**Product:** CNC quilting machine for mattress panels held in a frame

**Who needs it and why**
- Mattress makers who quilt in small batches and change pattern and panel size several times a day.
- Each machine is built for one customer. We expect 25 a year.
- Mid-priced: cost matters, but less than steady seams and uptime.

**What it must sew**
- Lockstitch, stitch length 1 to 6 mm, at 3,000 stitches a minute or more.
- Sewn field of at least 2.1 × 3.4 m in one clamping, so that three single panels lie side by side. Narrower panels must fit too.
- Soft panels up to 25 kg and up to 120 mm high before sewing.
- 120 m of seam, in motifs that repeat across the width, in 6 minutes at 4 mm stitches.
- Closed motifs meet within 2 mm, sharp corners included.
- Both threads are cut between motifs without the operator. A broken thread stops the machine.

**Where it stands**
- Floor space 9 × 4.2 m, including everything that moves.
- No higher than 1.6 m, so that staff see across it.
- Panel laid in at 750 to 900 mm above the floor.
- At most 2,800 kg.
- Travels on a lorry with 2.4 m loading width and is put together on site.

**Supplies and duty**
- 400 V three-phase with neutral and earth, 32 A; 4.5 kW of installed motor power.
- Compressed air, 6 to 8 bar.
- Two shifts a day in lint and thread dust. No oil on the panel.

**Safety**
- ISO 12100 and EN 60204-1.
- Emergency stop within reach on both sides.

**How we build**
- An ordinary machine builder's shop with machining, welding, sheet metal, painting and assembly. Foundries, moulders, profile makers, heat treaters, electronics firms and component dealers are on call.

## Design

**What the seam asks of the axes**

At 3,000 stitches a minute and 6 mm a stitch, needle and panel move at 300 mm/s relative to each other. A sharp corner should stop an axis within one stitch: 0.3² / (2 × 0.006) = 7.5 m/s². That acceleration sizes the drives. Masses below are estimates, to be weighed.

**1. Two heads, because one is too slow**

One head at 3,500 stitches a minute and 4 mm sews 14 m/min, so 120 m takes 8.6 minutes. Two heads take 4.3 and leave time for corners and jumps. They share the panel's lengthwise motion, which suits motifs that repeat across the width. Each has its own carriage, so their spacing follows the pattern, from 370 mm upward.

**2. The panel moves lengthwise, the heads crosswise**

- A bridge moving over a still panel would save floor length. But its two beams weigh about 730 kg and would need 5.5 kN at a corner. The frame with its panel weighs about 115 kg and needs 860 N.
- Fixed heads 1.2 m apart over a frame moving both ways would sweep 2.72 + 1.2 = 3.92 m before columns and cabinets are added, and would fix the motif spacing.

So the bridge stands still, the frame travels 3,820 mm and the heads share 2,400 mm.

**3. Keeping each needle over its hook**

A rigid arm round the panel would need a throat over 2 m deep. Instead, one 750 W servo per pair turns a vertical shaft in a column through a 10:1 gearbox. Two equal pulleys on it drive matching AT10 belts, one for the head carriage and one for the hook carriage.

- Rated force: 2.4 N m × 10 / 0.0318 m = 754 N, about 680 N after losses. A pair of about 37 kg needs 280 N at a corner.
- The hook's axis lies along the rails, so its 0.08 mm gap to the needle is square to the belts. Uneven belt stretch shifts the timing slightly but doesn't close the gap.

**4. Turning needle and hook together**

A splined shaft along the bridge could link them mechanically. At 25 mm diameter and 2.8 m span its first critical speed is about 390 rpm, far below 3,500. So each needle has a 600 W servo and each hook a 400 W servo, geared electronically. A 32:16 belt turns the hook at 7,000 rpm, twice per stitch.

**5. A bridge that holds the alignment**

- The beams are welded boxes 250 mm deep, 200 mm high above the panel and 150 below. Two heads of 250 N at midspan bend the upper one about 0.01 mm.
- M16 screws and two 12 mm dowels at each end hold each beam between columns with 25 mm webs.
- Each carriage runs on two size 20 guides. The needle works 175 mm ahead of the beam, so its 320 N shake puts 320 × 175 / 158 = 354 N on each upper guide.

**6. Driving a wide frame without racking it**

A 1 kW servo and 10:1 gearbox sit at mid-width behind the lower beam. Equal half shafts and column belts drive a 30-tooth, module 2 pinion on each side.

- Rated force: 3.2 × 10 / 0.030 = 1,067 N, about 950 N after losses, with a 2,850 N peak for the motor's own inertia.
- Belts along the rails were the alternative. With 3.8 m of free strand each way, belts 25 mm wide would stretch nearly 2 mm at a corner, the whole allowance. Racks leave about 0.6 mm before the gearbox's own play: 0.2 backlash, 0.2 shaft twist and 0.2 column belt.
- The rails are 100 × 140 × 8 tube. Half the loaded frame at midspan, 560 N, bends one about 0.23 mm.

**7. Gripping any panel width**

Twenty-two hinged jaws press the panel's rim over a rail wall with a rubber cord. A separate frame for each width would fill the customer's floor. Here a 60 × 60 width bar slides to the panel's edge, two draw screws stretch the panel and two strap clamps lock the bar. For the full field the bar comes off and its clamp rail goes onto the right frame side.

There is no table, because the hook units travel inside the frame. A ramped shroud round each needle plate lifts the panel over them.

**8. The head**

- A 25 mm crank gives 50 mm of needle stroke. About 65 g goes up and down: 0.065 × 0.025 × 366² × 1.45 = 320 N of shake.
- A 40 mm cylinder lifts the head 75 mm. At 6 bar it pulls down with 633 N, and the head's weight brings that to about 800 N, so the head stays seated. A pilot check valve holds it if the air fails.
- The cup foot hops 5 mm. At its lowest it stands 22 mm above the needle plate, and its arm can be set 17 mm lower.
- Wicks feed the bushes from a closed well, so no pumped oil reaches the panel.

**9. Leads and controls**

Head leads run in chains on the upper beam, hook leads in chains in a tray between the pedestals. Fixed leads cross through the lower beam. The left cabinet holds the controls and swings open to bare the drive behind it. Each side's four emergency stops are wired in series, so those on the rails and the columns' backs need no leads of their own to the cabinet.

**Making it, at 25 a year**

- *Columns, beams, rails, legs:* S235 plate, bar and tube, cut and welded. Fifty columns a year don't repay a casting pattern. Guide seats are ground after welding, which removes weld distortion; they are only 0.5 mm deep, in two strips per beam.
- *Clamp rails and jaws:* extruded 6063. Over 300 m of each profile a year repays the dies, and the hinge socket comes with the section.
- *Head and hook housings:* milled from aluminium block, with the needle bar's bush seats reamed in line.
- *Link and levers:* 7075 plate, for low moving mass; eyes reamed for needle bearings and a pressed pin.
- *Needle bar:* drawn 100Cr6 tube, hardened and ground.
- *Cup foot:* spun aluminium, PTFE-coated to glide on the ticking.
- *Belt guards and hook shrouds:* printed PA12; 50 of each a year are too few for a mould.
- *Covers and cabinets:* laser-cut, folded sheet.
- *Bought:* guides, racks, belts, bearings, servos, gearboxes, cylinders, hooks, trimmers, tensioners, controls.

**Putting it together**

1. Dowel and screw the beams between the columns; level the pedestals.
2. Bolt on rails, legs and ties; lay the frame guides and screw on the boxed emergency stops.
3. Fit the frame drive.
4. Bolt up the frame, run it onto its guides and mesh the pinions.
5. Fit beam guides, carriage drives and belts.
6. Build hook units and heads on the bench, hang them and centre each hook under its needle.
7. Fit covers and cabinets, wire up, test the stop circuit and time the hooks.

For service, the head's face plate comes off with four screws, and jack screws retension the carriage belts from inside the columns.

**Check against the brief**

- Field 2.1 × 3.4 m: met, 2.40 × 3.82 m; about 2.2 m wide with the width bar fitted. Without the bar, the last 0.2 m of both end edges has no jaw, so each end's clamp rail still needs a short one there. One head alone reaches 2.03 m.
- 3,000 stitches a minute, 1 to 6 mm: designed for 3,500; to be tested.
- 120 m in 6 minutes: 4.3 at steady speed; to be tested with corners and jumps.
- Motifs within 2 mm: to be tested. At its farthest from the drive a carriage belt gives about 190 N/mm, so a 25 kg head overshoots about 1 mm at a full-speed corner.
- Panel 25 kg: included in the frame drive's load; to be tested.
- Panel 120 mm high: **missed**. The raised foot clears 101 mm, so the fullest panels are pressed as they pass. The presser bar's end also rubs very thick panels while sewing; it is rounded to 4 mm so as not to catch, which must be tried on such panels. The lift needs a cylinder of 100 mm stroke, with longer guides, the needle motor's spacers moved clear of them and a higher cover. The foot then clears 101 + 25 = 126 mm but the carriage, which doesn't lift, only 930 − 808 = 122 mm, so full panels must still be tried.
- Thread cutting and break stop: to be tested. Each pair has a catcher and a sensor on its needle thread, but nothing watches the bobbin thread, so its break stop is **missed**. Each hook unit needs a bobbin case with a window and an optical sensor that sees a marked bobbin turn behind it, to be tried in lint, and the controls two more inputs.
- Floor 9 × 4.2 m: met by the machine alone, 8.12 × 3.68 m with the frame's sweep; 4.1 m wide while the cabinet swings. With its safety fence this is still open.
- Height 1.6 m: met, 1.42 m.
- Loading height 750 to 900 mm: met, 808 mm.
- Mass 2,800 kg: met by estimate by the machine alone, 2,450 kg; the fence's weight must still be added.
- Lorry with 2.4 m loading width: met. The bridge is 3.7 m long and 0.9 m deep, and travels lengthwise; rails and frame unbolt.
- Supplies: met. Seven servos total 4.5 kW; with their 10 A breakers shared three, two and two among the phases, and the 6 A control breaker beside a pair, no phase carries over 3 × 10 = 30 A of the 32 A; the air regulator and lift cylinders suit 6 to 8 bar.
- Two shifts in lint, no oil on the panel: to be tested. The needle bar's bronze bushes are the likely wear point.
- Safety standards: **missed** as drawn, the rest to be tested. Each column has an emergency stop on its front, within reach there on both sides but not from the rails' ends or from behind, so all four rail ends and the backs of both columns have one too. Nothing keeps people out of the frame's path, so we must supply each machine with a fence, no higher than 1.6 m, whose gates stop the drives when opened. It bars the way to the machine's own buttons, so starting must move outside it, with an emergency stop there on both sides; its distance from the frame has to be worked out and may take more than 9 × 4.2 m of floor.
- Price: not costed, so mid-priced isn't shown; parts and working hours have to be priced.

Other weak spots: only the width adjusts, so a shorter panel still needs ticking of the frame's full length; the buyer must be asked whether that will do, or a sliding cross bar added. The width bar sags an estimated 5 to 7 mm and starts only 9 mm above the needle plates. That may leave just 2 mm, so the sag must be measured with a 25 kg panel clamped, and the bar stiffened or its pads raised if it comes too close. If power fails, nothing mechanical keeps needle and hook in time; how the drives bring both to rest together, and how the controller checks their angles before restarting, has yet to be worked out.

The model that follows doesn't yet show the fence with its start controls and emergency stops, the longer lift, the short jaws for the end edges, or the bobbin sensors with their windowed cases. All of them must be in place before the machine's release.

design.py (build123d, millimetres) builds the pieces and their assembly, and ends with product, the parts list, where each made piece names the folder of its shop programs. Its other words: bodies: what moves as one, the first standing still; joins: how the copies of a body hold; joints: a tree, each at 0 in the pose drawn; stops: copies that meet at the end of a range; loops: pins that close a linkage; couples: gears, screws, belts and cables; followers: pushed along until they touch; springs: their two ends; cables: drawn only; order: each copy with the way it comes from, and how far; show: about six seconds of the product at work; yearly: how many are made in a year; spec: the ratings, loads, sizes and flows of such a product; drives: what moves each axis; tools: tool points with their payload. Part 1 of 6:

FILE: design.py
"""Two-head CNC frame quilting machine.

X runs along the bridge, Y along the rails from the front of the columns, Z up from the floor.
A pair of numbers is a span, from and to. Pieces of a column count X outward from its inner face,
pieces of a head or hook unit count X from the needle.
"""
import math
from collections import defaultdict
from contextlib import contextmanager
from functools import cache
from itertools import combinations

from build123d import *

SIDES = (-1, 1)
CLEAR = {3: 3.4, 4: 4.5, 5: 5.5, 6: 6.6, 8: 9, 10: 11, 12: 13.5, 14: 15.5, 16: 17.5}  # ISO 273, medium
LEAD_IN = 0.8
SUNK = 2.24  # an ISO 10642 head, in diameters
PITCH = {3: 0.5, 4: 0.7, 5: 0.8, 6: 1, 8: 1.25, 10: 1.5, 12: 1.75, 14: 2, 16: 2, 20: 2.5, 22: 1.5}


def mid(span):
    return (span[0] + span[1]) / 2


def size(span):
    return span[1] - span[0]


def about(centre, width):
    return centre - width / 2, centre + width / 2


def row(count, pitch, centre=0):
    return [centre + (k - (count - 1) / 2) * pitch for k in range(count)]


def grid(us, vs):
    return [(u, v) for u in us for v in vs]


# ---- Columns and pedestals
COLUMN_X, COLUMN_W, COLUMN_D, COLUMN_Z = 1400, 130, 700, (385, 1345)
WEB_T, FLANGE_T, CHEEK_T = 25, 20, 5
COLUMN_MID = 77
COLUMN_BOLTS = grid(about(COLUMN_MID, 50), (70, 640))
RISER_Y, RISER_D = 570, 50  # cable way down into the pedestal
EYE_X, EYE_Y = 70, (50, 650)
PEDESTAL_W, PEDESTAL_Z, PEDESTAL_Y, PEDESTAL_WALL, PEDESTAL_R, PEDESTAL_RAKE = 250, (185, 385), (-90, 790), 16, 24, 17  # EN 10210
FOOT_W, FOOT_Z, FOOT_D, FOOT_WALL = 260, (35, 185), 130, 16
FOOT_ROOM = (FOOT_Z[0] + FOOT_WALL, FOOT_Z[1] - FOOT_WALL)
FOOT_Y = (-35, 735)
FOOT_BOLTS, JACK_Y = grid(about(0, 140), [-20]), -25
PAD_W, PAD_D, PAD_T, PAD_DIMPLE = 230, 100, 15, 3
TRAY_Y, TRAY_Z, TRAY_WALL, TRAY_END_T = (345, 485), (230, 310), 4, 6
TRAY_HALF = COLUMN_X + COLUMN_MID - PEDESTAL_W / 2
TRAY_BOLTS = grid(about(mid(TRAY_Y), 100), [mid(TRAY_Z) + 10])

# ---- Beams and their cover
BEAM_Y, BEAM_WALL, PLUG_T = (235, 485), 20, 25  # from the guides' seats to the back
BEAM_FACE, BEAM_X = (234.5, 259.5), about(0, 2 * COLUMN_X)  # the front plate; no mill takes its length, so its seats are ground 0.5 deep
BEAM_ROOM = (BEAM_FACE[1], BEAM_Y[1] - BEAM_WALL)
UPPER_Z, LOWER_Z = (935, 1135), (595, 745)
UPPER_BOLTS = grid((285, 360, 435), (980, 1090)) + grid((285, 435), [1035])
LOWER_BOLTS = grid((345, 392, 439), (635, 705))
UPPER_DOWELS, LOWER_DOWELS = grid((325, 395), [1035]), grid((325, 445), [670])
DUCT_Y, DUCT_Z = (358, 418), (653, 687)  # cable way through the lower beam
GUIDE_EDGE = 21
UPPER_GUIDES = (UPPER_Z[0] + GUIDE_EDGE, UPPER_Z[1] - GUIDE_EDGE)
LOWER_GUIDES = (LOWER_Z[0] + GUIDE_EDGE, LOWER_Z[1] - GUIDE_EDGE)
COVER_Y, COVER_Z, COVER_T, COVER_SEAM = (70, 235), (1165, 1345), 1.5, -832
COVER_HEM, COVER_LIP, COVER_LIP_ANGLE, COVER_R = 10, 10, 25, 3
COVER_SCREW_Z, COVER_SCREWS = 1291, [-1340, *row(5, 520, 75)]
CARRIER, CARRIER_WALL, CARRIER_TAB_T = 40, 5, 5
CARRIER_BOLTS = grid([122], about(COVER_SCREW_Z, 26))
TOP_SCREWS, CARRIER_POST = grid(row(5, 520, 305), [COVER_Y[0] + COVER_T + CARRIER / 2]), 15

# ---- Profile guides: rail width and height, set height, block width and length, block holes along and across, screws, depth of the block's threads
GUIDE = {
    15: dict(w=15, h=12.5, high=24, wide=34, long=57, along=26, across=26, screw=4, seat=7, block_screw=4, tapped=5),
    20: dict(w=20, h=17.5, high=30, wide=44, long=78, along=36, across=32, screw=5, seat=9, block_screw=5, tapped=6),
    25: dict(w=23, h=22, high=40, wide=48, long=84, along=35, across=35, screw=6, seat=13, block_screw=6, tapped=8),
}
GUIDE_PITCH, SEAT_PLAY = 60, 1  # the lower guide of a pair is set to a straight edge, the upper one parallel to it
BUFFER_D, BUFFER_H, BUFFER_STUD = 25, 30, 12

# ---- Rails, legs and ties
RAIL_W, RAIL_Z, RAIL_WALL, RAIL_R, RAIL_CAP_T, RAIL_PLUG_T = 100, (750, 890), 8, 8, 4, 20
RAIL_X = COLUMN_X + RAIL_W / 2
FRONT_END, REAR_END = -3640, 3910
RAIL_BOLTS = grid((38, 76), about(mid(RAIL_Z), 84))
RAIL_WIRE = (57, mid(RAIL_Z))
LEDGE_W, LEDGE_H, LEDGE_T = 55, 25, 3
FRONT_LEDGE, REAR_LEDGE = (-3575, -5), (705, 3905)
LEG, LEG_D, LEG_WALL, LEG_R, LEG_IN, LEG_BOTTOM = 80, 120, 5, 8, 260, 65
LEG_PLATE_L, LEG_PLATE_T, LEG_PAD_T, LEG_SOLE_T = 200, 12, 15, 16
LEG_TOP = RAIL_Z[0] - LEG_PAD_T - LEG_PLATE_T
LEG_BOLTS = grid(about(0, 54), about(0, 166))
TIE, TIE_WALL, TIE_R, TIE_Z, TIE_BOLTS, TIE_CAP_T, TIE_BACK = 50, 3, 4, (12, 460), (150, 420), 3, 15
TIE_PAD, TIE_PAD_T = 40, 25
TIE_HALF = RAIL_X - LEG / 2 - TIE_PAD_T - TIE
GUSSET_W, GUSSET_H, GUSSET_T, GUSSET_NOTCH = 175, 295, 6, (34, 70)
KEYPAD_Y, KEYPAD_W, KEYPAD_L, KEYPAD_T, KEYPAD_SCREWS = -3542, 62, 115, 2, grid(about(0, 48), about(0, 100))
EAR_X, EAR_T = (RAIL_W, 128), 8
EAR_SCREWS = grid([mid(EAR_X) + 1], about(mid(RAIL_Z), 88))
# Boxed emergency stops, on the outer faces of the rails' ends and on the columns' backs: width and height, length and thickness of the ears
STOP_BOX, STOP_BOX_EARS, STOP_BOX_SCREWS, STOP_BOX_WIRE = (68, 45), (94, 4), grid(about(0, 80), [0]), 15
END_STOP_Y, BACK_STOP = (KEYPAD_Y, FRONT_END + REAR_END - KEYPAD_Y), (61, 1080)
BUMPER_AT, BUMPER_D, BUMPER_H, BUMPER_STUD = (-3615, 805), 20, 15, 10

# ---- Cloth frame
FRAME_Y, FRAME_TRAVEL = (-3500, 750), (-420, 3400)  # the needles reach from 110 behind the front bar to 220 before the rear one
SIDE_W, SIDE_Z, FRAME_WALL, FRAME_R = 40, (758, 858), 4, 2
SIDE_X = COLUMN_X - GUIDE[25]["high"] - SIDE_W / 2
FRAME_HALF = SIDE_X - SIDE_W / 2
BAR, BAR_H, BAR_PLUG_T = 50, 30, 15  # with its clamp rail a cross bar is as high as wide
BAR_Y = (FRAME_Y[0] + BAR / 2, FRAME_Y[1] - BAR / 2)
BAR_Z, CLOTH_Z = SIDE_Z[0] + BAR_H / 2, SIDE_Z[0] + BAR
BAR_BOLTS = (-13, 5)  # outward of a bar's middle
FRAME_BLOCKS = row(3, 1675, mid(FRAME_Y))
Y_GUIDE_L, Y_GUIDE_JOINT = 3652, 110  # both butted ends lie on the column's web, screwed 26 from the joint
Y_GUIDE_MIDS = row(2, Y_GUIDE_L, Y_GUIDE_JOINT)
Y_GUIDE_HOLES = row(31, 2 * GUIDE_PITCH)  # every second hole is drawn and screwed
Y_GUIDE_SCREWS = [m + y for m in Y_GUIDE_MIDS for y in Y_GUIDE_HOLES]
# The frame's stops lie under the guide and the pinion's guard, out of a hand's reach
STOP_AT, STOP_W, STOP_L, STOP_H, STOP_SCREWS = (105, 775), 30, 90, 35, about(0, 30)
STOP_LUG, STOP_LUG_L, STOP_LUG_SCREWS = 30, 50, about(0, 26)
STOP_LUGS = [STOP_AT[0] + end * (STOP_L / 2 + BUFFER_H + STOP_LUG_L / 2) - at for end, at in zip(SIDES, FRAME_TRAVEL[::-1])]
WIDTH_BAR_X, WIDTH_BAR_H, BAR_PAD = (1097, 1157), 60, (20, 8)
WIDTH_BAR_Z = CLOTH_Z + BAR_PAD[1]  # 9 over the needle plates; it sags 5 to 7 with its clamps and the panel
# Cloth clamps: sizes across a clamp rail count from its back and its underside
CLAMP_RAIL_W, CLAMP_RAIL_H, CLAMP_RAIL_L, CLAMP_FLOOR, CLAMP_BACK, CLAMP_WALL, CLAMP_LIP = 42, BAR - BAR_H, 4140, 2.5, 21, 37.5, (1, 4)
PIVOT, BEAD_D, BEAD_PLAY, JAW_T, JAW_ARM, JAW_SHUT, JAW_SWING = (14, 13), 10, 0.4, 2.5, 20, -10, 90
CORD_D, CRADLE_D, HANDLE_U, HANDLE_V = 10, 13, (28.5, 50), 22
CLAMP_L, CLAMP_PITCH = 574, 580
SIDE_RAILS = ((-FRAME_HALF, CLOTH_Z + 1), (WIDTH_BAR_X[0], WIDTH_BAR_Z))
QUILT_T, QUILT_EDGE_T, QUILT_RIM_T, QUILT_SLOPE = 25, 8, 1.5, 45
QUILT_X = (-FRAME_HALF, WIDTH_BAR_X[0])
SIDE_CLAMPS, END_CLAMPS = row(7, CLAMP_PITCH), row(4, CLAMP_PITCH, mid(QUILT_X))
SIDE_RAIL_SCREWS, END_RAIL_SCREWS = row(8, CLAMP_PITCH), [*row(5, CLAMP_PITCH, mid(QUILT_X)), FRAME_HALF - 40]  # their tips stand between the jaws
LOCK_SCREW_Y, LOCK_X, LOCK_LIP, LOCK_SOLE = 35, (-115, 15), 15, 10
LOCK_GAP, LOCK_HEEL = about(0, BAR + 1), 55
LOCK_Z = SIDE_Z[0] + BAR / 2
DRAW_X, DRAW_REACH, DRAW_Z, DRAW_AT, DRAW_CLAMP, RIVET_NUT_D = (1187, 1207), 30, (814, 858), (20, WIDTH_BAR_Z + WIDTH_BAR_H / 2), 6, 11
CORNER_LOCK_X, CORNER_LOCK_SCREWS = -1255, grid(about(0, 60), [-5])
CORNER_PLATE_X, CORNER_PLATE_T, CORNER_PLATE_SCREWS = (1212, FRAME_HALF), 3, grid((1222, 1260), (BAR_Z, 797))

# ---- Frame drive
MODULE, PINION_TEETH, BACKLASH, RACK_W, RACK_H, RACK_TEETH = 2, 30, 0.2, 20, 15, 654
PINION_R = MODULE * PINION_TEETH / 2
RACK_X = SIDE_X + (SIDE_W - RACK_W) / 2
RACK_L = RACK_TEETH * math.pi * MODULE
PINION_AT = (106, SIDE_Z[1] + RACK_H - MODULE + PINION_R)
RACK_MID = PINION_AT[0] - 245.5 * math.pi * MODULE  # a tooth of the rack stands under the pinion
RACK_SCREWS, RACK_DOWELS = ([m + y for m in about(0, RACK_L / 2) for y in along] for along in (row(6, 395), about(0, 1875)))  # of each length
PINION_HUB_D, PINION_HUB_L = 46, 12
SHAFT_D, KEY_W, KEY_H, KEY_L, KEY_DEPTH = 25, 8, 7, 28, 4  # DIN 6885
HUB_KEYWAY = SHAFT_D / 2 + KEY_H - KEY_DEPTH + 0.3
CROSS_AT = (530, PINION_AT[1] - 223)  # 479 from the pinion for a belt of 1200, whose slack the jockey takes
JOCKEY_AT, JOCKEY_THROW = (331, 814), 4
JOCKEY_BOLT = (JOCKEY_AT[0] + JOCKEY_THROW, JOCKEY_AT[1])
SHAFT_GUARD, SHAFT_GUARD_WALL, SHAFT_GUARD_L, SHAFT_GUARDS, SHAFT_GUARD_SCREWS = (70, 50), 3, 1338, (-722, 730), row(3, 600)
Y_PULLEY_X, Y_BELT_W = 77, 25
PINION_SHAFT, PINION_KEYS = (-75, 102), (-56, 82)
HALF_SHAFT, HALF_SHAFT_KEYS = (1, COLUMN_X + 102), (23, COLUMN_X + 82)
UNIT_BOLTS, UNIT_BOLT, UNIT_FOOT, UNIT_H = about(0, 99), 14, 16, 36  # UCFL205 flange bearing
NIP_D, NIP_EAR, NIP_GAP, NIP_X = 80, 26, 4, COLUMN_X - RACK_X - RACK_W / 2  # the pinion's guard
GEARBOX, GEARBOX_NOSE, GEARBOX_RATIO, GEARBOX_BOLTS = 90, 85, 10, grid(about(0, 70), about(0, 70))
BRACKET_T, INPUT_SCREW_Y, MOTOR_WIRE, WEB_HOLE = 15, 72, (600, 595), 40

# ---- Carriage drives
X_SHAFT_AT, X_SHAFT_Z = (115, 252), (575, 1197)
IDLER_X, IDLER_W, IDLER_SLIDE = 55, 22, (-12, 2)  # a belt takes 5.5 of this to stretch to 500 N, and up to 5 for its cut between teeth
IDLER_POST, JACK_SCREWS, JACK_L = (25, 50), grid(about(0, 38), [8]), 45
X_BELT_W, BELT_T, TOOTH_H = 16, 2, 2.5  # AT10: the back and the teeth
SHELF_X, SHELF_Y, SHELF_T, SHELF_TOPS = (WEB_T, 165), (182, 322), 15, (630, 1130)
BELT_RISE = {1: 27, 2: 53}  # each pair's belts above the shelves
X_KEYS = (SHELF_TOPS[0] + 40, SHELF_TOPS[1] - SHELF_T - GEARBOX / 2, SHELF_TOPS[1] + 40)
# Pulleys: teeth, pitch, tip diameter, belt width, hub diameter and length, bore, set screw
X_PULLEY = dict(teeth=20, pitch=10, tip=61.8, belt=X_BELT_W, hub=45, hub_l=12, bore=SHAFT_D, screw=6)
Y_PULLEY = dict(teeth=24, pitch=10, tip=74.5, belt=Y_BELT_W, hub=45, hub_l=10, bore=SHAFT_D, screw=6)
JOCKEY = {**X_PULLEY, "belt": Y_BELT_W}
NEEDLE_PULLEY = dict(teeth=24, pitch=5, tip=37, belt=9, hub=28, hub_l=8, bore=14, screw=4)
HOOK_DRIVER = dict(teeth=32, pitch=5, tip=49.8, belt=9, hub=28, hub_l=8, bore=14, screw=4)
HOOK_PULLEY = dict(teeth=16, pitch=5, tip=24.3, belt=9, hub=22, hub_l=8, bore=10, screw=4)
X_PITCH_R = X_PULLEY["teeth"] * X_PULLEY["pitch"] / 2 / math.pi
STRAND_Y = (X_SHAFT_AT[1] - X_PULLEY["tip"] / 2 - BELT_T, X_SHAFT_AT[1] - X_PULLEY["tip"] / 2)
# The belts' windows in the columns and the shields over them, counted up from a shelf
BELT_WINDOW, BELT_SLOT, SHIELD_FRONT, SHIELD_RIM = (about(X_SHAFT_AT[1], 84), (15, 70)), (BELT_T + TOOTH_H + 4, (16, 64)), 212, 14
SLOT_Y, SHIELD_BOTTOM = mid(STRAND_Y) + TOOTH_H / 2, -4
LOWER_SHIELD_SCREWS, UPPER_SHIELD_SCREWS = grid([223], (2, 78)), grid((223, 290), [78])
# Servo flanges: pilot, bolt circle, screw, shaft diameter and length
SERVO = {60: dict(pilot=50, pcd=70, screw=5, shaft=14, out=30), 80: dict(pilot=70, pcd=90, screw=6, shaft=19, out=35)}
SERVO_EAR, SERVO_PLUG, FLAT = 8, 14, 0.5
HOOK_SERVO_L, NEEDLE_SERVO_L, CARRIAGE_SERVO_L, FRAME_SERVO_L = 105, 130, 125, 150

# ---- Carriages
NEEDLE_X, NEEDLE_Y, FIELD = {1: -825, 2: 185}, 60, (-1240, 1160)
CARRIAGE_X, CARRIAGE_T, CARRIAGE_BLOCKS = (-130, 210), 12, (-84, 160)
CARRIAGE_Y = (BEAM_Y[0] - GUIDE[20]["high"] - CARRIAGE_T, BEAM_Y[0] - GUIDE[20]["high"])
HEAD_CARRIAGE_Z, HOOK_CARRIAGE_Z = (930, 1201), (585, 750)
X_GUIDE_HALF = 1375
X_GUIDE_HOLES, BLOCK_SINK = row(46, GUIDE_PITCH), 1.2  # sunk so far, an M5 x 16 goes 5.3 into a block
HEAD_GAP = size(CARRIAGE_X) + BUFFER_H
X_RANGES = {1: [FIELD[0] - NEEDLE_X[1], FIELD[1] - HEAD_GAP - NEEDLE_X[1]], 2: [FIELD[0] + HEAD_GAP - NEEDLE_X[2], FIELD[1] - NEEDLE_X[2]]}
HEAD_BUFFER_Z, HOOK_BUFFER_Z = 1180, 670
# Belt clamp: 12 teeth of each end at 118 N hold 1410 N, where pretension and half the peak force make 1200 N
GRIP_X, GRIP_TEETH, GRIP_H, GRIP_PLATE_T, GRIP_SQUEEZE = 55, 24, 34, 8, 0.2
GRIP_L, GRIP_SCREWS = GRIP_TEETH * X_PULLEY["pitch"], grid((-95, -35, 35, 95), about(0, 23))
GRIP_GAPS, GRIP_GAP, GRIP_GAP_H, GRIP_FLANK = row(GRIP_TEETH, X_PULLEY["pitch"]), 5, TOOTH_H + 0.1, 30
GRIP_GROOVE, GRIP_Y = X_BELT_W + 0.4, (CARRIAGE_Y[1], STRAND_Y[1] - GRIP_SQUEEZE)
HEAD_ARM_X, HOOK_ARM_X, ARM_W, ARM_T, ARM_SCREWS = 100, -60, 60, 6, about(0, 36)
CHAIN_Y, CHAIN_D, SADDLE_W, SADDLE_L, SADDLE_T, SADDLE_SCREWS = {1: 448, 2: 382}, 34, 64, 20, 3, about(0, 52)
CHAIN_HOLES = grid(CHAIN_Y.values(), [UPPER_Z[1] + CHAIN_D / 2])
HEAD_ANCHORS, HOOK_ANCHORS = ({n: x + arm + mid(X_RANGES[n]) for n, x in NEEDLE_X.items()} for arm in (HEAD_ARM_X, HOOK_ARM_X))
SENSOR_AT, SENSOR_L, SENSOR_W, SENSOR_H, SENSOR_SCREWS = (1310, 1052), 60, 30, 22, about(0, 30)
FRAME_SENSOR_Y, FRAME_SENSOR_Z = about(108, 104), 735  # one for each end of the travel, 5 under the steel lugs

# ---- Head
LIFT, GAP = 75, GUIDE[15]["high"]
PLATE_X, PLATE_Z, PLATE_T = (-80, 200), (925, 1185), 12
PLATE_Y = (CARRIAGE_Y[0] - GAP - PLATE_T, CARRIAGE_Y[0] - GAP)
LIFT_GUIDES, LIFT_BLOCKS, LIFT_GUIDE_Z, LIFT_GUIDE_HOLES = (-55, 130), (975, 1095), (930, 1200), row(5, GUIDE_PITCH)
CYLINDER_X, CYLINDER_W, CYLINDER_Z, CYLINDER_BORE, CYLINDER_ROD, CYLINDER_CAP = -110, 52, (940, 1065), 40, 16, 15
CYLINDER_Y = CARRIAGE_Y[0] - CYLINDER_W / 2
CYLINDER_SCREWS = [(CYLINDER_X - 14, CYLINDER_Z[0] + 7), (CYLINDER_X + 14, CYLINDER_Z[1] - 7)]
LUG_X, LUG_Y, LUG_Z, LUG_SCREWS = (-128, PLATE_X[0]), about(CYLINDER_Y, 30), (1075, 1145), (1120, 1137)
SHAFT_Z, NEEDLE_MOTOR_Z = 1005, 1232.5  # 227.5 apart for a belt of 575
MOTOR_PLATE_W, MOTOR_PLATE_H, MOTOR_PLATE_T, SPACER_X, SPACER_D = 110, 60, 8, about(0, 90), 12
MOTOR_SPACERS = grid(SPACER_X, about(NEEDLE_MOTOR_Z, 40))
PULLEY_Y = PLATE_Y[1] + 8
PULLEY_FLAT = (PULLEY_Y + 5, PULLEY_Y + 14)
HEAD_X, HEAD_Y, HEAD_Z, HEAD_R, HEAD_WING_X, HEAD_WING_Y = (-45, 80), (44, PLATE_Y[0]), (900, 1050), 4, 125, 96
ROOM_X, ROOM_Z, ROOM_Y, ROOM_R, TAKE_UP_SLOT = (-37, 72), (912, 1040), 112, 9, (922, 1024)
HEAD_BOLTS, HEAD_DOWELS, DOWEL_SEAT = [(-25, 945), (95, 945), (-35, 1041), (95, 1041)], [(10, 940), (105, 1000)], 5.98
BELT_GUARD_W, BELT_GUARD_Z, BELT_GUARD_T, BELT_GUARD_SCREWS = 46, (978, 1180), 2, grid(about(0, 62), (1065, 1170))
FACE_T, FACE_X = 4, 112
FACE_SCREWS = grid((-38, 73), (906, 1044))
FACE_EYES, EYELET_D, EYELET_L, EYELET_SEAT = [(104, 910), (0, 894)], 4, 4, 4.1  # the thread's guides under the take-up and over the needle
TAKE_UP_GUARD_X, TAKE_UP_GUARD_Z, TAKE_UP_GUARD_SCREWS = (90, 142.5), (935, 1040), grid([98], (965, 1000, 1030))
# Main shaft: the front bearing, pressed into the housing, carries the linkage; the rear one floats in the head plate
MAIN_BEARINGS, END_FLOAT = (114, PLATE_Y[0]), 0.3
MAIN_BEARING = dict(bore=20, ring=28.6, outside=47, seat=46.98, rim=41, wide=14)  # 6204
REAR_BEARING = dict(bore=15, ring=20.4, outside=32, seat=32.02, rim=28, wide=9)  # 6002
CRANK_SEAT, HUB_PRESS, COLLAR_D = 15, 0.03, 25
FLYWHEEL_D, FLYWHEEL_Y, FLYWHEEL_ROOM = 76, (131, 155), (80, 129)  # 6 kg cm2 keep the speed within 2 per cent over a stitch
WELL_AT, WELL_D, WELL_Z, WICK_WAY, WICK_Z = (55, 141), 18, 985, 8, 1032  # holds 11 ml under the wicks' way
CRANK, LINK, HOP, CRANK_CHEEK = 25, 55, 5, 7
LEVER_T, EYE_D, PIN_D, NEEDLE_BEARING_D = 8, 18, 8, 12  # HK0808 needle bearings
LEVER_ARM_T, LEVER_STEP = 4, 12  # the take-up's outer arm is thinned from this far beyond its knee
PIN_RUN, PIN_SEAT, SIDE_PLAY, BAR_PLAY = PIN_D - 0.02, PIN_D - 0.02, 0.3, 0.04
CRANK_PIN_L, KNEE_PIN_L, ROCKER_PIN_L, CROSS_PIN_SEAT, RELIEF, RELIEF_NECK = 28, 16, 45, 2.98, 1.5, 7.4
LINK_Y, TAKE_UP_Y, CRANK_Y = 68.5, 77, (85.5, 97)
CRANK_R, ECCENTRIC_D, ECCENTRIC_END, RING_Y, RING_D, RING_W = 33, 25, 111, 101, 37, 7  # 6805 ring
ECCENTRIC_SEAT = ECCENTRIC_D - 0.04  # room for the retaining compound
ROCKER_AT, ROCKER_L, KNEE_L, TAKE_UP_TIP = (60, SHAFT_Z - 38), 36, 67, (77, 85)
PIN_Z = SHAFT_Z + CRANK
WRIST_Z = PIN_Z - LINK
NEEDLE_BAR_D, NEEDLE_BAR_BORE, NEEDLE_BAR_Z, BAR_CLAMP_D = 8, 6, (892, 1102), 13
NEEDLE_TOP, NEEDLE_L, NEEDLE_SHANK, NEEDLE_BLADE, NEEDLE_HOLE = 898, 60, 2, 1.3, 2.1
HOLDER_D, HOLDER_Z, HOLDER_GUIDE = 13, (886, 904), (1.5, 5)  # the thread's hole: across, and from the axis
PRESSER_AT, PRESSER_D, PRESSER_Z, PRESSER_ROUND = (-28, 104.5), 10, (860, 1065), 4
FOLLOWER, FOLLOWER_X, GUIDE_PIN_X, GUIDE_PIN_L, GUIDE_BUSH = 14, (-36, 36), 28, 90, (10, 12)
FOLLOWER_Z = SHAFT_Z + HOP / 2 - RING_D / 2 - FOLLOWER / 2
NEEDLE_BUSH, PRESSER_BUSH, BUSH_FLANGE = (12, 16), (14, 25), (4, 2)  # outside and length; the flange stands 4 over and is 2 thick
SPRING_WIRE, SPRING_D, SPRING_COILS, SPRING_FREE = 1.8, 14, 11, 74  # 145 N at the foot's lowest, where 3500 stitches a minute ask 120 N
SPRING_Z = (HEAD_Z[0] - BUSH_FLANGE[1] + PRESSER_BUSH[1], FOLLOWER_Z - FOLLOWER / 2)
CUP_D, CUP_Z, CUP_WALL, CUP_HOLE, CUP_SOLE, CUP_WINDOW, FOOT_ARM_T = 70, (834, 887), 2, 12, 22, 24, 10
FOOT_EYE, FOOT_EAR, FOOT_SCREW_Y, FELT_D, FELT_T = 20, 17, 11, 16, 3
TENSIONERS, TENSION_DISCS = grid((80, 112), [125]), 14
BREAK_SENSOR_AT, CHECK_SPRING_AT, THREAD_OFF = (104, 1036), (112, 912), 6  # the thread runs down between them, 6 off the wing
CHECK_LOOP = (9, 9)
STAND_D, STAND_FOOT, STAND_KNEE, STAND_TOP, STAND_END, STAND_R = 6, (55, 56), (108, 1080), 1315, 188, 10
STAND_THREAD, STAND_EYE = 20, (2, 8)  # the eye: across, and from the end
CONE_AT, CONE_D, CONE_H, DISH_D, DISH_Z, DISH_T, DISH_TAIL = (178, 90), 64, 95, 96, 945, 5, 44
DISH_SCREWS = grid(about(CONE_AT[0] - 3, 22), [DISH_Z + 40])

# ---- Hook unit
TABLE_Z, NEEDLE_PLATE_T = CLOTH_Z - 1, 3
HOOK_Z, HOOK_D, HOOK_CLEAR, HOOK_L, HOOK_HUB, HOOK_BORE = 781, 42, 0.08, 19, 12, 8
HOOK_Y = NEEDLE_Y + NEEDLE_BLADE / 2 + HOOK_CLEAR
HOOK_PLATE_T, HOOK_PLATE_Z, HOOK_MOTOR_Z = 8, (615, 801), 666.6  # 114.4 under the hook for a belt of 350
HOOK_PLATE_Y = (PLATE_Y[1] - HOOK_PLATE_T, PLATE_Y[1])
HOOK_BOX_W, HOOK_BOX_Y, HOOK_BOX_Z = 64, (44, HOOK_PLATE_Y[0]), (742, TABLE_Z - NEEDLE_PLATE_T)
HOOK_ROOM, HOOK_ROOM_Y = (about(0, 50), (755, TABLE_Z + 20)), 95
HOOK_BEARING = dict(bore=12, ring=17, outside=28, seat=27.98, slip=28.02, rim=24, wide=8)  # 6001
HOOK_BEARINGS = (98, HOOK_BOX_Y[1] - HOOK_BEARING["wide"] - END_FLOAT)
HOOK_SPACERS, HOOK_BOLTS = grid(SPACER_X, (630, 728)), grid(about(0, 46), (752, 790))
HOOD_Y, HOOD_SCREWS = (HOOK_PLATE_Y[0], CARRIAGE_Y[0] - 1), about(0, 100)
NEEDLE_PLATE_SCREWS = grid(about(0, 46), [115])
FINGER_T, FINGER_SCREWS = 2, grid(about(0, 20), [748])
KNIFE_STROKE, KNIFE_T, NEEDLE_WAY, TRIMMER_W, TRIMMER_Y, TRIMMER_SCREWS = 30, 1.2, 4, 50, (48, 136), grid((105, 128), [762])
KNIFE_TIP, KNIFE_BARB, COUNTER_KNIFE, KNIFE_SLIDE = 8, 24, 22, (68, 76)  # from the needle, at rest
KNIFE_Z = HOOK_BOX_Z[1] - KNIFE_T / 2 - 0.05
KNIFE_WAY, KNIFE_FLOOR = about(NEEDLE_Y, 12), HOOK_BOX_Z[1] - 3
OILER_SCREWS, OILER_D, WICK_AT = grid([0], (708, 728)), 24, (12, 66)
NEEDLE_PLATE_Y = (HOOK_BOX_Y[0] - 4, HOOK_BOX_Y[1])
SHROUD_X, SHROUD_Y, SHROUD_TOP, SHROUD_T, SHROUD_RUN, SHROUD_DROP = (-58, 88), (34, 207), TABLE_Z - 0.2, 3, 19, 14

# ---- Cabinets
SHEET_T, SHEET_R, CABINET_Z, CABINET_FRAME_T, CABINET_FRAME_W = 2, 8, (395, 1343), 6, 40
CABINET_X = COLUMN_X + COLUMN_W
CONTROL_W, GUARD_W = 435, 175
CREASE_Z, DESK_ANGLE = 1005, 21
DESK_RUN = (CABINET_Z[1] - CREASE_Z) * math.tan(math.radians(DESK_ANGLE))
CABINET_BOLTS = grid((FLANGE_T / 2, COLUMN_D - FLANGE_T / 2), (460, 730, 960))
PANEL_SCREWS = grid((24, 676), (560, 870)) + grid((170, 540), (419, 1319))
SCREEN_UP, BEZEL, BEZEL_T, PC_FRONT, PC_BODY, SCREEN = 195, (385, 310), 3, (345, 270), (315, 240, 55), (304, 228)
BEZEL_SCREWS, PC_STUDS = grid(about(0, 365), about(0, 290)), grid(about(0, 333), about(0, 200))
SWITCH_PLATE_X, SWITCH_PLATE_W, SWITCH_PLATE_Z, FASCIA_T = -1832, 112, (695, 978), 2
SWITCH_PLATE_SCREWS = grid(about(0, 94), (704, 969))
ISOLATOR_Z, LAMP_AT, USB_AT = 748, (-25, 828), (25, 828)
BUTTON_HOLE = 22.5  # IEC 60947-5-1 control devices
STRIP_X, STRIP_W, STRIP_Z = 70, 85, (980, 1295)
STRIP_SCREWS, BUTTON_Z = grid(about(0, 68), row(3, 148, mid(STRIP_Z))), (1212, 1157, 1107, 1066, 1012)
LATCH_X, LATCH_Z, LATCH_T, LATCH_KNOB, LATCH_SCREWS = (-1580, -1500), (632, 731), 4, (116, 684), grid([-1565], (650, 713))
# The control cabinet swings away from its column's drives on two hinges at its back, until it meets the rail
HINGE_AT, HINGE_Z, HINGE_D, HINGE_LEAF, HINGE_SCREWS, CABINET_SWING = (-CABINET_X, COLUMN_D + 12), (520, 1220), 20, (45, 6, 100), grid([30], row(3, 35)), 95.5
LATCH_STUD, DOOR_SWITCH_AT, DOOR_SWITCH, DOOR_SWITCH_SCREWS = 20, (106, 500), (40, 26, 14), about(0, 20)
FAN_X, FAN_Z, FAN_HOLE, FAN_SCREWS = -1850, (560, 1180), 116, grid(about(0, 130), about(0, 130))
VENT, VENTS = (6, 80), grid(row(16, 20, COLUMN_D / 2), (520, 1220))
INLET_AT, INLET_HOLE, INLET_SCREWS, AIR_INLET_AT = (-1690, 460), 44, grid(about(0, 56), about(0, 56)), (-1765, 450)
STANDOFF_L, BACKPLATE_T, BACKPLATE_Y, BACKPLATE_Z = 45, 4, (215, 650), (445, 1295)
BACKPLATE_POSTS = grid((235, 630), (470, 1275))
BACKPLATE_X = -CABINET_X - CABINET_FRAME_T - STANDOFF_L - BACKPLATE_T
WINDOW_Y, WINDOW_Z, WINDOW_R = (545, 635), (965, 1045), 12
DRIVES_Y, DRIVES_Z, DRIVE = row(7, 60, mid(BACKPLATE_Y)), 1165, (160, 55, 160)
DIN_Z, DIN_L, DIN_SCREWS = (880, 740), 420, row(3, 195)  # EN 60715 top-hat rail 35 x 7.5
BOARD, BOARD_T, BOARD_AT, BOARD_HOLES, BOARD_POST = (160, 100), 1.6, (320, 600), grid(row(3, 75), about(0, 90)), 12
BOARD_INPUTS, BOARD_OUTPUTS, BOARD_SUPPLY, BOARD_BUS, BOARD_ROW = row(3, 20, -38) + row(3, 20, 38), row(2, 16, -24) + row(2, 16, 24), -55, 55, 42  # terminal blocks
VALVES_AT, REGULATOR_AT, EARTH_AT, AIR_SCREWS = (540, 630), (530, 520), (300, 490), about(0, 110)
VALVES, REGULATOR, FAN_DEPTH, ISOLATOR_DEPTH = (70, 60), (110, 55), 40, 66

CABINET_EARTH, COLUMN_EARTH, CLINCH_HOLE = (150, BACKPLATE_POSTS[0][1]), (150, 540), 5.4

# ---- Materials and finishes
S235, DC01, C45, ALU, PROFILE, INOX = "mild steel S235", "steel DC01", "steel C45", "aluminium 6061-T6", "aluminium 6063-T6", "stainless steel 304"
WHITE, BLUE, NAVY, GREEN, BLACK = "#e4e4e0 paint", "#22306e paint", "#18203f paint", "#1c302e paint", "#16181c paint"


# ======== Features that the pieces share ========
AXES = {"X": Vector(1, 0, 0), "Y": Vector(0, 1, 0), "Z": Vector(0, 0, 1)}
CENTRE = [(0, 0)]
CUT = Mode.SUBTRACT
PIECES = {}


def listed(function, entry):
    PIECES[function.__name__[5:].replace("_", " ").capitalize()] = entry
    return cache(function)


def made(material, finish, **more):
    """Enters a piece that the shop makes in the parts list."""
    return lambda f: listed(f, {"folder": f.__name__[5:], "material": material, "finish": finish, **more})


def bought(name, material="steel", finish="steel", **more):
    """Enters a catalogue part in the parts list."""
    return lambda f: listed(f, {"bought": name, "material": material, "finish": finish, **more})


def spot(axis, along, u, v):
    return {"X": (along, u, v), "Y": (u, along, v), "Z": (u, v, along)}[axis]


def thread(axis, d, span, spots=CENTRE, male=False):
    return [{"male": male, "d": d, "pitch": PITCH[d], "from": spot(axis, span[0], *s), "to": spot(axis, span[1], *s)} for s in spots]


def across(axis, at):
    """The sketch plane square to an axis."""
    return {"X": Plane.YZ.offset(at), "Y": Plane.XZ.offset(-at), "Z": Plane.XY.offset(at)}[axis]


def pull(axis, length, mode=Mode.ADD):
    extrude(amount=length, dir=AXES[axis], mode=mode)


def block(x, y, z, mode=Mode.ADD):
    with Locations((mid(x), mid(y), mid(z))):
        Box(abs(size(x)), abs(size(y)), abs(size(z)), mode=mode)


def rod(axis, d, span, spots=CENTRE, mode=Mode.ADD):
    with Locations(*[Plane(spot(axis, mid(span), *s), z_dir=AXES[axis]) for s in spots]):
        Cylinder(d / 2, abs(size(span)), mode=mode)


def holes(axis, d, span, spots=CENTRE):
    rod(axis, d, span, spots, CUT)


def sunk_holes(axis, screw, span, spots, sink=0):
    """Clearance holes for ISO 10642 screws, whose heads lie at the start of the span, or sunk below it."""
    way, head = math.copysign(1, size(span)), SUNK * screw + 0.2 + 2 * sink
    holes(axis, CLEAR[screw], span, spots)
    with Locations(*[Plane(spot(axis, span[0], *s), z_dir=AXES[axis] * way) for s in spots]):
        Cone(head / 2, 1, head / 2 - 1, align=(Align.CENTER, Align.CENTER, Align.MIN), mode=CUT)


def rect(u, v, r=0, mode=Mode.ADD):
    with Locations((mid(u), mid(v))):
        RectangleRounded(size(u), size(v), r, mode=mode) if r else Rectangle(size(u), size(v), mode=mode)


def disc(d, spots=CENTRE, mode=Mode.ADD):
    with Locations(*spots):
        Circle(d / 2, mode=mode)


def outline(*corners, mode=Mode.ADD):
    area = sum(a[0] * b[1] - a[1] * b[0] for a, b in zip(corners, corners[1:] + corners[:1]))
    Polygon(*(corners if area > 0 else corners[::-1]), align=None, mode=mode)


def wrap(a, da, b, db, mode=Mode.ADD):
    """Two circles and the tangents between them: a link, a flange, the run of a belt."""
    heading, spread = math.atan2(b[1] - a[1], b[0] - a[0]), math.acos((da - db) / 2 / math.dist(a, b))
    on = lambda c, d, turn: (c[0] + d / 2 * math.cos(heading + turn), c[1] + d / 2 * math.sin(heading + turn))
    edges = [Edge.make_three_point_arc(on(a, da, spread), on(a, da, math.pi), on(a, da, -spread)), Edge.make_line(on(a, da, -spread), on(b, db, -spread)),
             Edge.make_three_point_arc(on(b, db, -spread), on(b, db, 0), on(b, db, spread)), Edge.make_line(on(b, db, spread), on(a, da, spread))]
    add(Face(Wire(edges)), mode=mode)


def tube(axis, u, v, wall, r, span):
    """A length of rectangular hollow section."""
    with BuildSketch() as section:
        rect(u, v, r)
        rect((u[0] + wall, u[1] - wall), (v[0] + wall, v[1] - wall), max(r - wall, 0), CUT)
    extrude(across(axis, span[0]) * section.sketch, amount=size(span), dir=AXES[axis])


def folded(axis, span, corners, t, r):
    """Sheet of thickness t on the left of a line through the corners, bent at inside radius r."""
    points = [Vector(*c) for c in corners]
    ways = [(b - a).normalized() for a, b in zip(points, points[1:])]
    lefts = [Vector(-w.Y, w.X) for w in ways]
    inner = [p + (m + n) * (t / (1 + m.dot(n))) for p, m, n in zip(points, lefts[:1] + lefts, lefts + lefts[-1:])]
    with BuildSketch() as section:
        outline(*[(p.X, p.Y) for p in points + inner[::-1]])
        for k in range(1, len(points) - 1):
            outside, inside = (points[k], inner[k]) if ways[k - 1].cross(ways[k]).Z > 0 else (inner[k], points[k])
            for corner, radius in ((inside, r), (outside, r + t)):
                fillet(section.vertices().sort_by_distance(corner)[0], radius)
    extrude(across(axis, span[0]) * section.sketch, amount=size(span), dir=AXES[axis])


def turned(axis, *profile):
    """A body of revolution through (diameter, place along the axis)."""
    with BuildSketch() as section:
        outline(*[(along, d / 2) for d, along in profile])
    plane = Plane((0, 0, 0), x_dir=AXES[axis], z_dir=AXES["Y" if axis == "Z" else "Z"])
    revolve(plane * section.sketch, Axis((0, 0, 0), AXES[axis]))


def stepped(steps, lead_in):
    """The profile of a shaft, from (diameter, from, to) for each step, with a chamfer at both ends."""
    corners = [(d, at) for d, *span in steps for at in span]
    (d0, start), (d1, end) = corners[0], corners[-1]
    return [(d0 - 2 * lead_in, start), (d0, start + lead_in), *corners[1:-1], (d1, end - lead_in), (d1 - 2 * lead_in, end)]


def turned_shaft(axis, steps, lead_in=LEAD_IN):
    turned(axis, (0, steps[0][1]), *stepped(steps, lead_in), (0, steps[-1][2]))


def mouth(axis, d, at, way, spots=CENTRE):
    """The lead-in of a bore that runs that way along the axis."""
    with Locations(*[Plane(spot(axis, at, *s), z_dir=AXES[axis] * way) for s in spots]):
        Cone(d / 2 + LEAD_IN, d / 2 - LEAD_IN, 2 * LEAD_IN, align=(Align.CENTER, Align.CENTER, Align.MIN), mode=CUT)


def keyways(places):
    """DIN 6885 form A seats, facing +X, in a shaft along Z."""
    with BuildSketch() as seats:
        with Locations(*[(0, z) for z in places]):
            SlotOverall(KEY_L, KEY_W, rotation=90)
    extrude(across("X", SHAFT_D / 2 - KEY_DEPTH) * seats.sketch, amount=KEY_H, mode=CUT)


def keyed_bore(span):
    holes("Z", SHAFT_D, span)
    block((0, HUB_KEYWAY), about(0, KEY_W), span, CUT)


def block_holes(series, u, v, along_u=True):
    g = GUIDE[series]
    return grid(about(u, g["along" if along_u else "across"]), about(v, g["across" if along_u else "along"]))


def servo_holes(frame, u=0, v=0):
    pitch = SERVO[frame]["pcd"] / math.sqrt(2)
    return grid(about(u, pitch), about(v, pitch))


def shifted(spots, u, v):
    return [(a + u, b + v) for a, b in spots]


# ======== Pedestals, columns and beams ========
@made(S235, WHITE)
def make_pedestal():
    rake = size(PEDESTAL_Z) * math.tan(math.radians(PEDESTAL_RAKE))
    with BuildPart() as p:
        tube("Y", about(0, PEDESTAL_W), PEDESTAL_Z, PEDESTAL_WALL, PEDESTAL_R, PEDESTAL_Y)
        with BuildSketch(across("X", -PEDESTAL_W)):
            outline((PEDESTAL_Y[0], PEDESTAL_Z[0]), (PEDESTAL_Y[1], PEDESTAL_Z[0]), (PEDESTAL_Y[1] - rake, PEDESTAL_Z[1]), (PEDESTAL_Y[0] + rake, PEDESTAL_Z[1]))
        pull("X", 2 * PEDESTAL_W, Mode.INTERSECT)
        top, bottom = (mid(PEDESTAL_Z), PEDESTAL_Z[1]), (PEDESTAL_Z[0], mid(PEDESTAL_Z))
        holes("Z", 16, top, shifted(COLUMN_BOLTS, -COLUMN_MID, 0))
        holes("Z", RISER_D, top, [(0, RISER_Y)])
        holes("Z", CLEAR[16], bottom, [(x, at - s * y) for at, s in zip(FOOT_Y, SIDES) for x, y in FOOT_BOLTS])
        holes("X", 8, about(0, PEDESTAL_W), TRAY_BOLTS)
        holes("X", RISER_D, about(0, PEDESTAL_W), [(mid(TRAY_Y), mid(TRAY_Z))])
    return p.part


@made(S235, WHITE)
def make_pedestal_foot():
    """The top plate of a foot; the sole, two sides and a rib are welded under it."""
    t = (FOOT_ROOM[1], FOOT_Z[1])
    with BuildPart() as p:
        block(about(0, FOOT_W), about(0, FOOT_D), t)
        holes("Z", 16, t, FOOT_BOLTS)
    return p.part


@made(S235, WHITE)
def make_foot_sole():
    t = (FOOT_Z[0], FOOT_ROOM[0])
    with BuildPart() as p:
        block(about(0, FOOT_W), about(0, FOOT_D), t)
        holes("Z", 16, t, [(0, JACK_Y)])
    return p.part


@made(S235, WHITE)
def make_foot_side():
    with BuildPart() as p:
        block(about(0, FOOT_WALL), about(0, FOOT_D), FOOT_ROOM)
    return p.part


@made(S235, WHITE)
def make_foot_rib():
    with BuildPart() as p:
        block(about(0, FOOT_W - 2 * FOOT_WALL), about(0, FOOT_WALL), about(0, size(FOOT_ROOM)))
    return p.part


@made(S235, "#77777a paint")
def make_floor_pad():
    with BuildPart() as p:
        with BuildSketch():
            RectangleRounded(PAD_W, PAD_D, 8)
        extrude(amount=PAD_T)
        holes("Z", 21, (PAD_T - PAD_DIMPLE, PAD_T))
    return p.part


@made(S235, WHITE)
def make_column_web():
    t = about(0, WEB_T)
    with BuildPart() as p:
        with BuildSketch(across("X", t[0])):
            rect((0, COLUMN_D), COLUMN_Z)
            for top in SHELF_TOPS:  # belt windows
                rect(BELT_WINDOW[0], [top + z for z in BELT_WINDOW[1]], 8, CUT)
            rect(DUCT_Y, DUCT_Z, 8, CUT)  # ways for cables and shafts
            disc(WEB_HOLE, [PINION_AT, CROSS_AT, MOTOR_WIRE, *CHAIN_HOLES], CUT)
        pull("X", WEB_T)
        holes("X", CLEAR[16], t, UPPER_BOLTS + LOWER_BOLTS)
        holes("X", 12, t, UPPER_DOWELS + LOWER_DOWELS)
        holes("X", CLEAR[UNIT_BOLT], t, shifted(grid(UNIT_BOLTS, [0]), *PINION_AT) + shifted(grid([0], UNIT_BOLTS), *CROSS_AT))
        holes("X", 6, t, CARRIER_BOLTS + [(y, mid(RAIL_Z)) for y in Y_GUIDE_SCREWS if 0 < y < COLUMN_D])
        holes("X", 6, t, [COLUMN_EARTH, *grid([mid(CARRIAGE_Y)], (HEAD_BUFFER_Z, HOOK_BUFFER_Z))])
        holes("X", 4, t, [(at + y, FRAME_SENSOR_Z) for at in FRAME_SENSOR_Y for y in SENSOR_SCREWS])
        holes("X", CLEAR[8], t, shifted(grid(STOP_SCREWS, [0]), *STOP_AT))
        holes("X", 10, t, [JOCKEY_BOLT])
        holes("X", 4, t, shifted(LOWER_SHIELD_SCREWS, 0, SHELF_TOPS[0]) + shifted(UPPER_SHIELD_SCREWS, 0, SHELF_TOPS[1]))
        holes("X", 11, t, [(BEAM_FACE[0] - SENSOR_H / 2, SENSOR_AT[1]), (mid(FRAME_SENSOR_Y), FRAME_SENSOR_Z)])
    return p.part


def hinge_holes(x, way):
    return [(x + way * u, z + v) for z in HINGE_Z for u, v in HINGE_SCREWS]


def column_flange():
    t = about(0, FLANGE_T)
    block((WEB_T, COLUMN_W), t, COLUMN_Z)
    holes("Y", CLEAR[12], t, RAIL_BOLTS)
    holes("X", 6, (COLUMN_W - 20, COLUMN_W), [(0, z) for y, z in CABINET_BOLTS if y < FLANGE_T])


@made(S235, WHITE)
def make_front_flange():
    t = about(0, FLANGE_T)
    with BuildPart() as p:
        column_flange()
        with BuildSketch(across("Y", t[0])):
            rect(about(STRIP_X, 40), (BUTTON_Z[-1] - 22, BUTTON_Z[0] + 22), 10)
        pull("Y", FLANGE_T, CUT)
        holes("Y", 4, t, shifted(STRIP_SCREWS, STRIP_X, 0))
        holes("Y", 8, t, [LATCH_KNOB, *EAR_SCREWS])
        holes("Y", 15, t, [RAIL_WIRE])
        holes("Y", 4, (t[0], t[0] + 14), shifted(grid(DOOR_SWITCH_SCREWS, [0]), *DOOR_SWITCH_AT))
    return p.part


@made(S235, WHITE)
def make_rear_flange():
    with BuildPart() as p:
        column_flange()
        holes("Y", 6, about(0, FLANGE_T), hinge_holes(COLUMN_W, -1))
        holes("Y", STOP_BOX_WIRE, about(0, FLANGE_T), [RAIL_WIRE, BACK_STOP])
        holes("Y", 4, about(0, FLANGE_T), [(BACK_STOP[0], BACK_STOP[1] + v) for v, _ in STOP_BOX_SCREWS])
    return p.part


@made(S235, WHITE)
def make_column_cap():
    with BuildPart() as p:
        block((WEB_T, COLUMN_W), (FLANGE_T, COLUMN_D - FLANGE_T), about(0, FLANGE_T))
        holes("Z", 20, about(0, FLANGE_T), grid([EYE_X], EYE_Y))
    return p.part


@made(S235, WHITE)
def make_column_base():
    with BuildPart() as p:
        block((WEB_T, COLUMN_W), (FLANGE_T, COLUMN_D - FLANGE_T), about(0, FLANGE_T))
        holes("Z", CLEAR[16], about(0, FLANGE_T), COLUMN_BOLTS)
        holes("Z", RISER_D, about(0, FLANGE_T), [(COLUMN_MID, RISER_Y)])
    return p.part

@made(S235, WHITE)
def make_column_cheek():
    """Closes the left column above the sloping desk."""
    top = COLUMN_Z[1] - FLANGE_T
    with BuildPart() as p:
        with BuildSketch(across("X", 0)):
            outline((FLANGE_T, CREASE_Z), (FLANGE_T + 15, CREASE_Z), (DESK_RUN + 15, top), (FLANGE_T, top))
        pull("X", CHEEK_T)
    return p.part


@made(S235, WHITE)
def make_drive_shelf():
    t, (x, y) = about(0, SHELF_T), X_SHAFT_AT
    with BuildPart() as p:
        with BuildSketch(across("Z", t[0])):
            rect(SHELF_X, SHELF_Y)
            wrap(X_SHAFT_AT, 32, (SHELF_X[1], y), 32, CUT)
            wrap((IDLER_X + IDLER_SLIDE[0], y), 15, (IDLER_X + IDLER_SLIDE[1], y), 15, CUT)  # the idler is drawn outward to tension the belt
        pull("Z", SHELF_T)
        holes("Z", CLEAR[8], t, shifted(GEARBOX_BOLTS, x, y))
        holes("Z", UNIT_BOLT, t, [(x, y + b) for b in UNIT_BOLTS])
    return p.part


def shield(rear, bottom, strands, screws):
    """Closes a belt window against fingers, but for a slot at each strand."""
    with BuildSketch() as plate:
        rect((SHIELD_FRONT, rear), (bottom, BELT_WINDOW[1][1] + SHIELD_RIM), 2)
        for y in strands:
            rect(about(y, BELT_SLOT[0]), BELT_SLOT[1], 2, CUT)
        disc(CLEAR[4], screws, CUT)
    extrude(across("X", -SHEET_T / 2) * plate.sketch, amount=SHEET_T)


@made(DC01, WHITE)
def make_lower_shield():
    with BuildPart() as p:
        shield(BEAM_FACE[0] - 1, SHIELD_BOTTOM, [SLOT_Y], LOWER_SHIELD_SCREWS)
    return p.part


@made(DC01, WHITE)
def make_upper_shield():
    with BuildPart() as p:
        shield(BELT_WINDOW[0][1] + SHIELD_RIM, UPPER_Z[1] - SHELF_TOPS[1] + 2, (SLOT_Y, 2 * X_SHAFT_AT[1] - SLOT_Y), UPPER_SHIELD_SCREWS)
    return p.part


def saddle_holes(anchors):
    return [(x, CHAIN_Y[n] + y) for n, x in anchors.items() for y in SADDLE_SCREWS]


def guide_seats(z, guides):
    """The two rebates in a beam's front plate, each from the edge to its shoulder."""
    half = GUIDE[20]["w"] / 2 + SEAT_PLAY
    return (z[0], guides[0] + half), (guides[1] - half, z[1])


def beam(z, guides):
    """The front plate of a welded box. Both seats are ground in one set-up, after welding."""
    block(BEAM_X, BEAM_FACE, z)
    for seat in guide_seats(z, guides):
        block(BEAM_X, (BEAM_FACE[0], BEAM_Y[0]), seat, CUT)
    holes("Y", 5, (BEAM_Y[0], BEAM_Y[0] + 16), grid(X_GUIDE_HOLES, guides))


@made(S235, WHITE)
def make_upper_beam():
    with BuildPart() as p:
        beam(UPPER_Z, UPPER_GUIDES)
        holes("Y", 4, (BEAM_FACE[0], BEAM_FACE[0] + 14), [(s * SENSOR_AT[0] + x, SENSOR_AT[1]) for s in SIDES for x in SENSOR_SCREWS])
    return p.part


@made(S235, WHITE)
def make_lower_beam():
    with BuildPart() as p:
        beam(LOWER_Z, LOWER_GUIDES)
    return p.part


@made(S235, WHITE)
def make_beam_flange():
    with BuildPart() as p:
        block(BEAM_X, BEAM_ROOM, (0, BEAM_WALL))
    return p.part


@made(S235, WHITE)
def make_top_flange():
    with BuildPart() as p:
        block(BEAM_X, BEAM_ROOM, (0, BEAM_WALL))
        holes("Z", 4, (BEAM_WALL - 10, BEAM_WALL), [h for h in saddle_holes(HEAD_ANCHORS) if h[1] < BEAM_ROOM[1]])
    return p.part


@made(S235, WHITE)
def make_upper_back():
    with BuildPart() as p:
        block(BEAM_X, (BEAM_ROOM[1], BEAM_Y[1]), UPPER_Z)
        holes("Z", 4, (UPPER_Z[1] - 10, UPPER_Z[1]), [h for h in saddle_holes(HEAD_ANCHORS) if h[1] > BEAM_ROOM[1]])
    return p.part


@made(S235, WHITE)
def make_lower_back():
    with BuildPart() as p:
        block(BEAM_X, (BEAM_ROOM[1], BEAM_Y[1]), LOWER_Z)
        holes("Y", 5, (BEAM_Y[1] - 15, BEAM_Y[1]), [(at + x, CROSS_AT[1]) for at in SHAFT_GUARDS for x in SHAFT_GUARD_SCREWS])
    return p.part


@made(S235, WHITE)
def make_shaft_guard():
    """Encloses a half shaft from the gearbox to the column."""
    deep, high = SHAFT_GUARD
    with BuildPart() as p:
        tube("X", (0, deep), about(0, high), SHAFT_GUARD_WALL, 2 * SHAFT_GUARD_WALL, about(0, SHAFT_GUARD_L))
        holes("Y", CLEAR[5], (0, deep / 2), grid(SHAFT_GUARD_SCREWS, [0]))
        holes("Y", 9.5, (deep / 2, deep), grid(SHAFT_GUARD_SCREWS, [0]))
    return p.part


def beam_plug(z, bolts, dowels):
    t = about(0, PLUG_T)
    block(t, BEAM_ROOM, (z[0] + BEAM_WALL, z[1] - BEAM_WALL))
    holes("X", 16, t, bolts)
    holes("X", 12, t, dowels)


@made(S235, WHITE)
def make_upper_plug():
    with BuildPart() as p:
        beam_plug(UPPER_Z, UPPER_BOLTS, UPPER_DOWELS)
        holes("X", 9, about(0, PLUG_T), [(mid(BEAM_Y), mid(UPPER_Z))])  # vent
    return p.part


@made(S235, WHITE)
def make_lower_plug():
    with BuildPart() as p:
        beam_plug(LOWER_Z, LOWER_BOLTS, LOWER_DOWELS)
        with BuildSketch(across("X", -PLUG_T / 2)):
            rect(about(X_SHAFT_AT[1] + X_PITCH_R + 3, 26), about(mid(LOWER_Z), 56), 8)
            rect(DUCT_Y, DUCT_Z, 8)
        pull("X", PLUG_T, CUT)
    return p.part


@made(S235, WHITE)
def make_gearbox_bracket():
    with BuildPart() as p:
        with BuildSketch(across("X", 0)):
            rect((-GEARBOX / 2, GEARBOX / 2 + 5), about(0, GEARBOX + 10))
            disc(32, mode=CUT)
        pull("X", BRACKET_T)
        holes("X", CLEAR[8], (0, BRACKET_T), GEARBOX_BOLTS)
    return p.part


@made(S235, GREEN)
def make_chain_tray():
    with BuildPart() as p:
        with BuildSketch(across("X", TRAY_END_T - TRAY_HALF)):
            rect(TRAY_Y, TRAY_Z)
            rect((TRAY_Y[0] + TRAY_WALL, TRAY_Y[1] - TRAY_WALL), (TRAY_Z[0] + TRAY_WALL, TRAY_Z[1]), mode=CUT)
        pull("X", 2 * (TRAY_HALF - TRAY_END_T))
        holes("Z", 4, (TRAY_Z[0], TRAY_Z[0] + TRAY_WALL), saddle_holes(HOOK_ANCHORS))
    return p.part


@made(S235, GREEN)
def make_tray_end():
    t = about(0, TRAY_END_T)
    with BuildPart() as p:
        block(t, TRAY_Y, TRAY_Z)
        holes("X", CLEAR[8], t, TRAY_BOLTS)
        holes("X", RISER_D, t, [(mid(TRAY_Y), mid(TRAY_Z))])
    return p.part


COVER_FOLD = [(COVER_Y[1], COVER_Z[1] - COVER_LIP * math.tan(math.radians(COVER_LIP_ANGLE))), (COVER_Y[1] - COVER_LIP, COVER_Z[1]),
              (COVER_Y[0], COVER_Z[1]), (COVER_Y[0], COVER_Z[0]), (COVER_Y[0] + COVER_HEM, COVER_Z[0])]


def cover(x):
    folded("X", x, COVER_FOLD, COVER_T, COVER_R)
    holes("Y", CLEAR[5], (COVER_Y[0], COVER_Y[0] + COVER_T), [(at, COVER_SCREW_Z) for at in COVER_SCREWS if x[0] < at < x[1]])


@made(DC01, WHITE)
def make_short_cover():
    with BuildPart() as p:
        cover((1 - COLUMN_X, COVER_SEAM - 0.5))
    return p.part


@made(DC01, WHITE)
def make_long_cover():
    with BuildPart() as p:
        cover((COVER_SEAM + 0.5, COLUMN_X - 1))
        holes("Z", CLEAR[5], (COVER_Z[1] - COVER_T, COVER_Z[1]), TOP_SCREWS)
    return p.part


@made(S235, WHITE)
def make_cover_carrier():
    y = COVER_Y[0] + COVER_T
    with BuildPart() as p:
        tube("X", (y, y + CARRIER), about(COVER_SCREW_Z, CARRIER), CARRIER_WALL, CARRIER_WALL, about(0, 2 * (COLUMN_X - CARRIER_TAB_T)))
        holes("Y", 5, (y, y + CARRIER / 2), grid(COVER_SCREWS, [COVER_SCREW_Z]))
    return p.part


@made(S235, WHITE)
def make_carrier_post():
    top = COVER_Z[1] - COVER_T
    with BuildPart() as p:
        block(about(0, CARRIER_POST), about(0, CARRIER_POST), (COVER_SCREW_Z + CARRIER / 2, top))
        holes("Z", 5, (top - 12, top))
    return p.part


@made(S235, WHITE)
def make_carrier_tab():
    t = about(0, CARRIER_TAB_T)
    with BuildPart() as p:
        block(t, (COVER_Y[0] + COVER_T, CARRIER_BOLTS[0][0] + 14), about(COVER_SCREW_Z, 50))
        holes("X", CLEAR[6], t, CARRIER_BOLTS)
    return p.part


# ======== Rails, legs and ties ========
def rail(y):
    tube("Y", about(0, RAIL_W), about(0, size(RAIL_Z)), RAIL_WALL, RAIL_R, y)
    holes("X", 6, (-RAIL_W / 2, 0), [(at, 0) for at in Y_GUIDE_SCREWS if y[0] < at < y[1]])
    boxes = [at for at in END_STOP_Y if y[0] < at < y[1]]
    holes("X", STOP_BOX_WIRE, (0, RAIL_W / 2), grid(boxes, [0]))
    holes("X", 4, (0, RAIL_W / 2), [(at + v, 0) for at in boxes for v, _ in STOP_BOX_SCREWS])
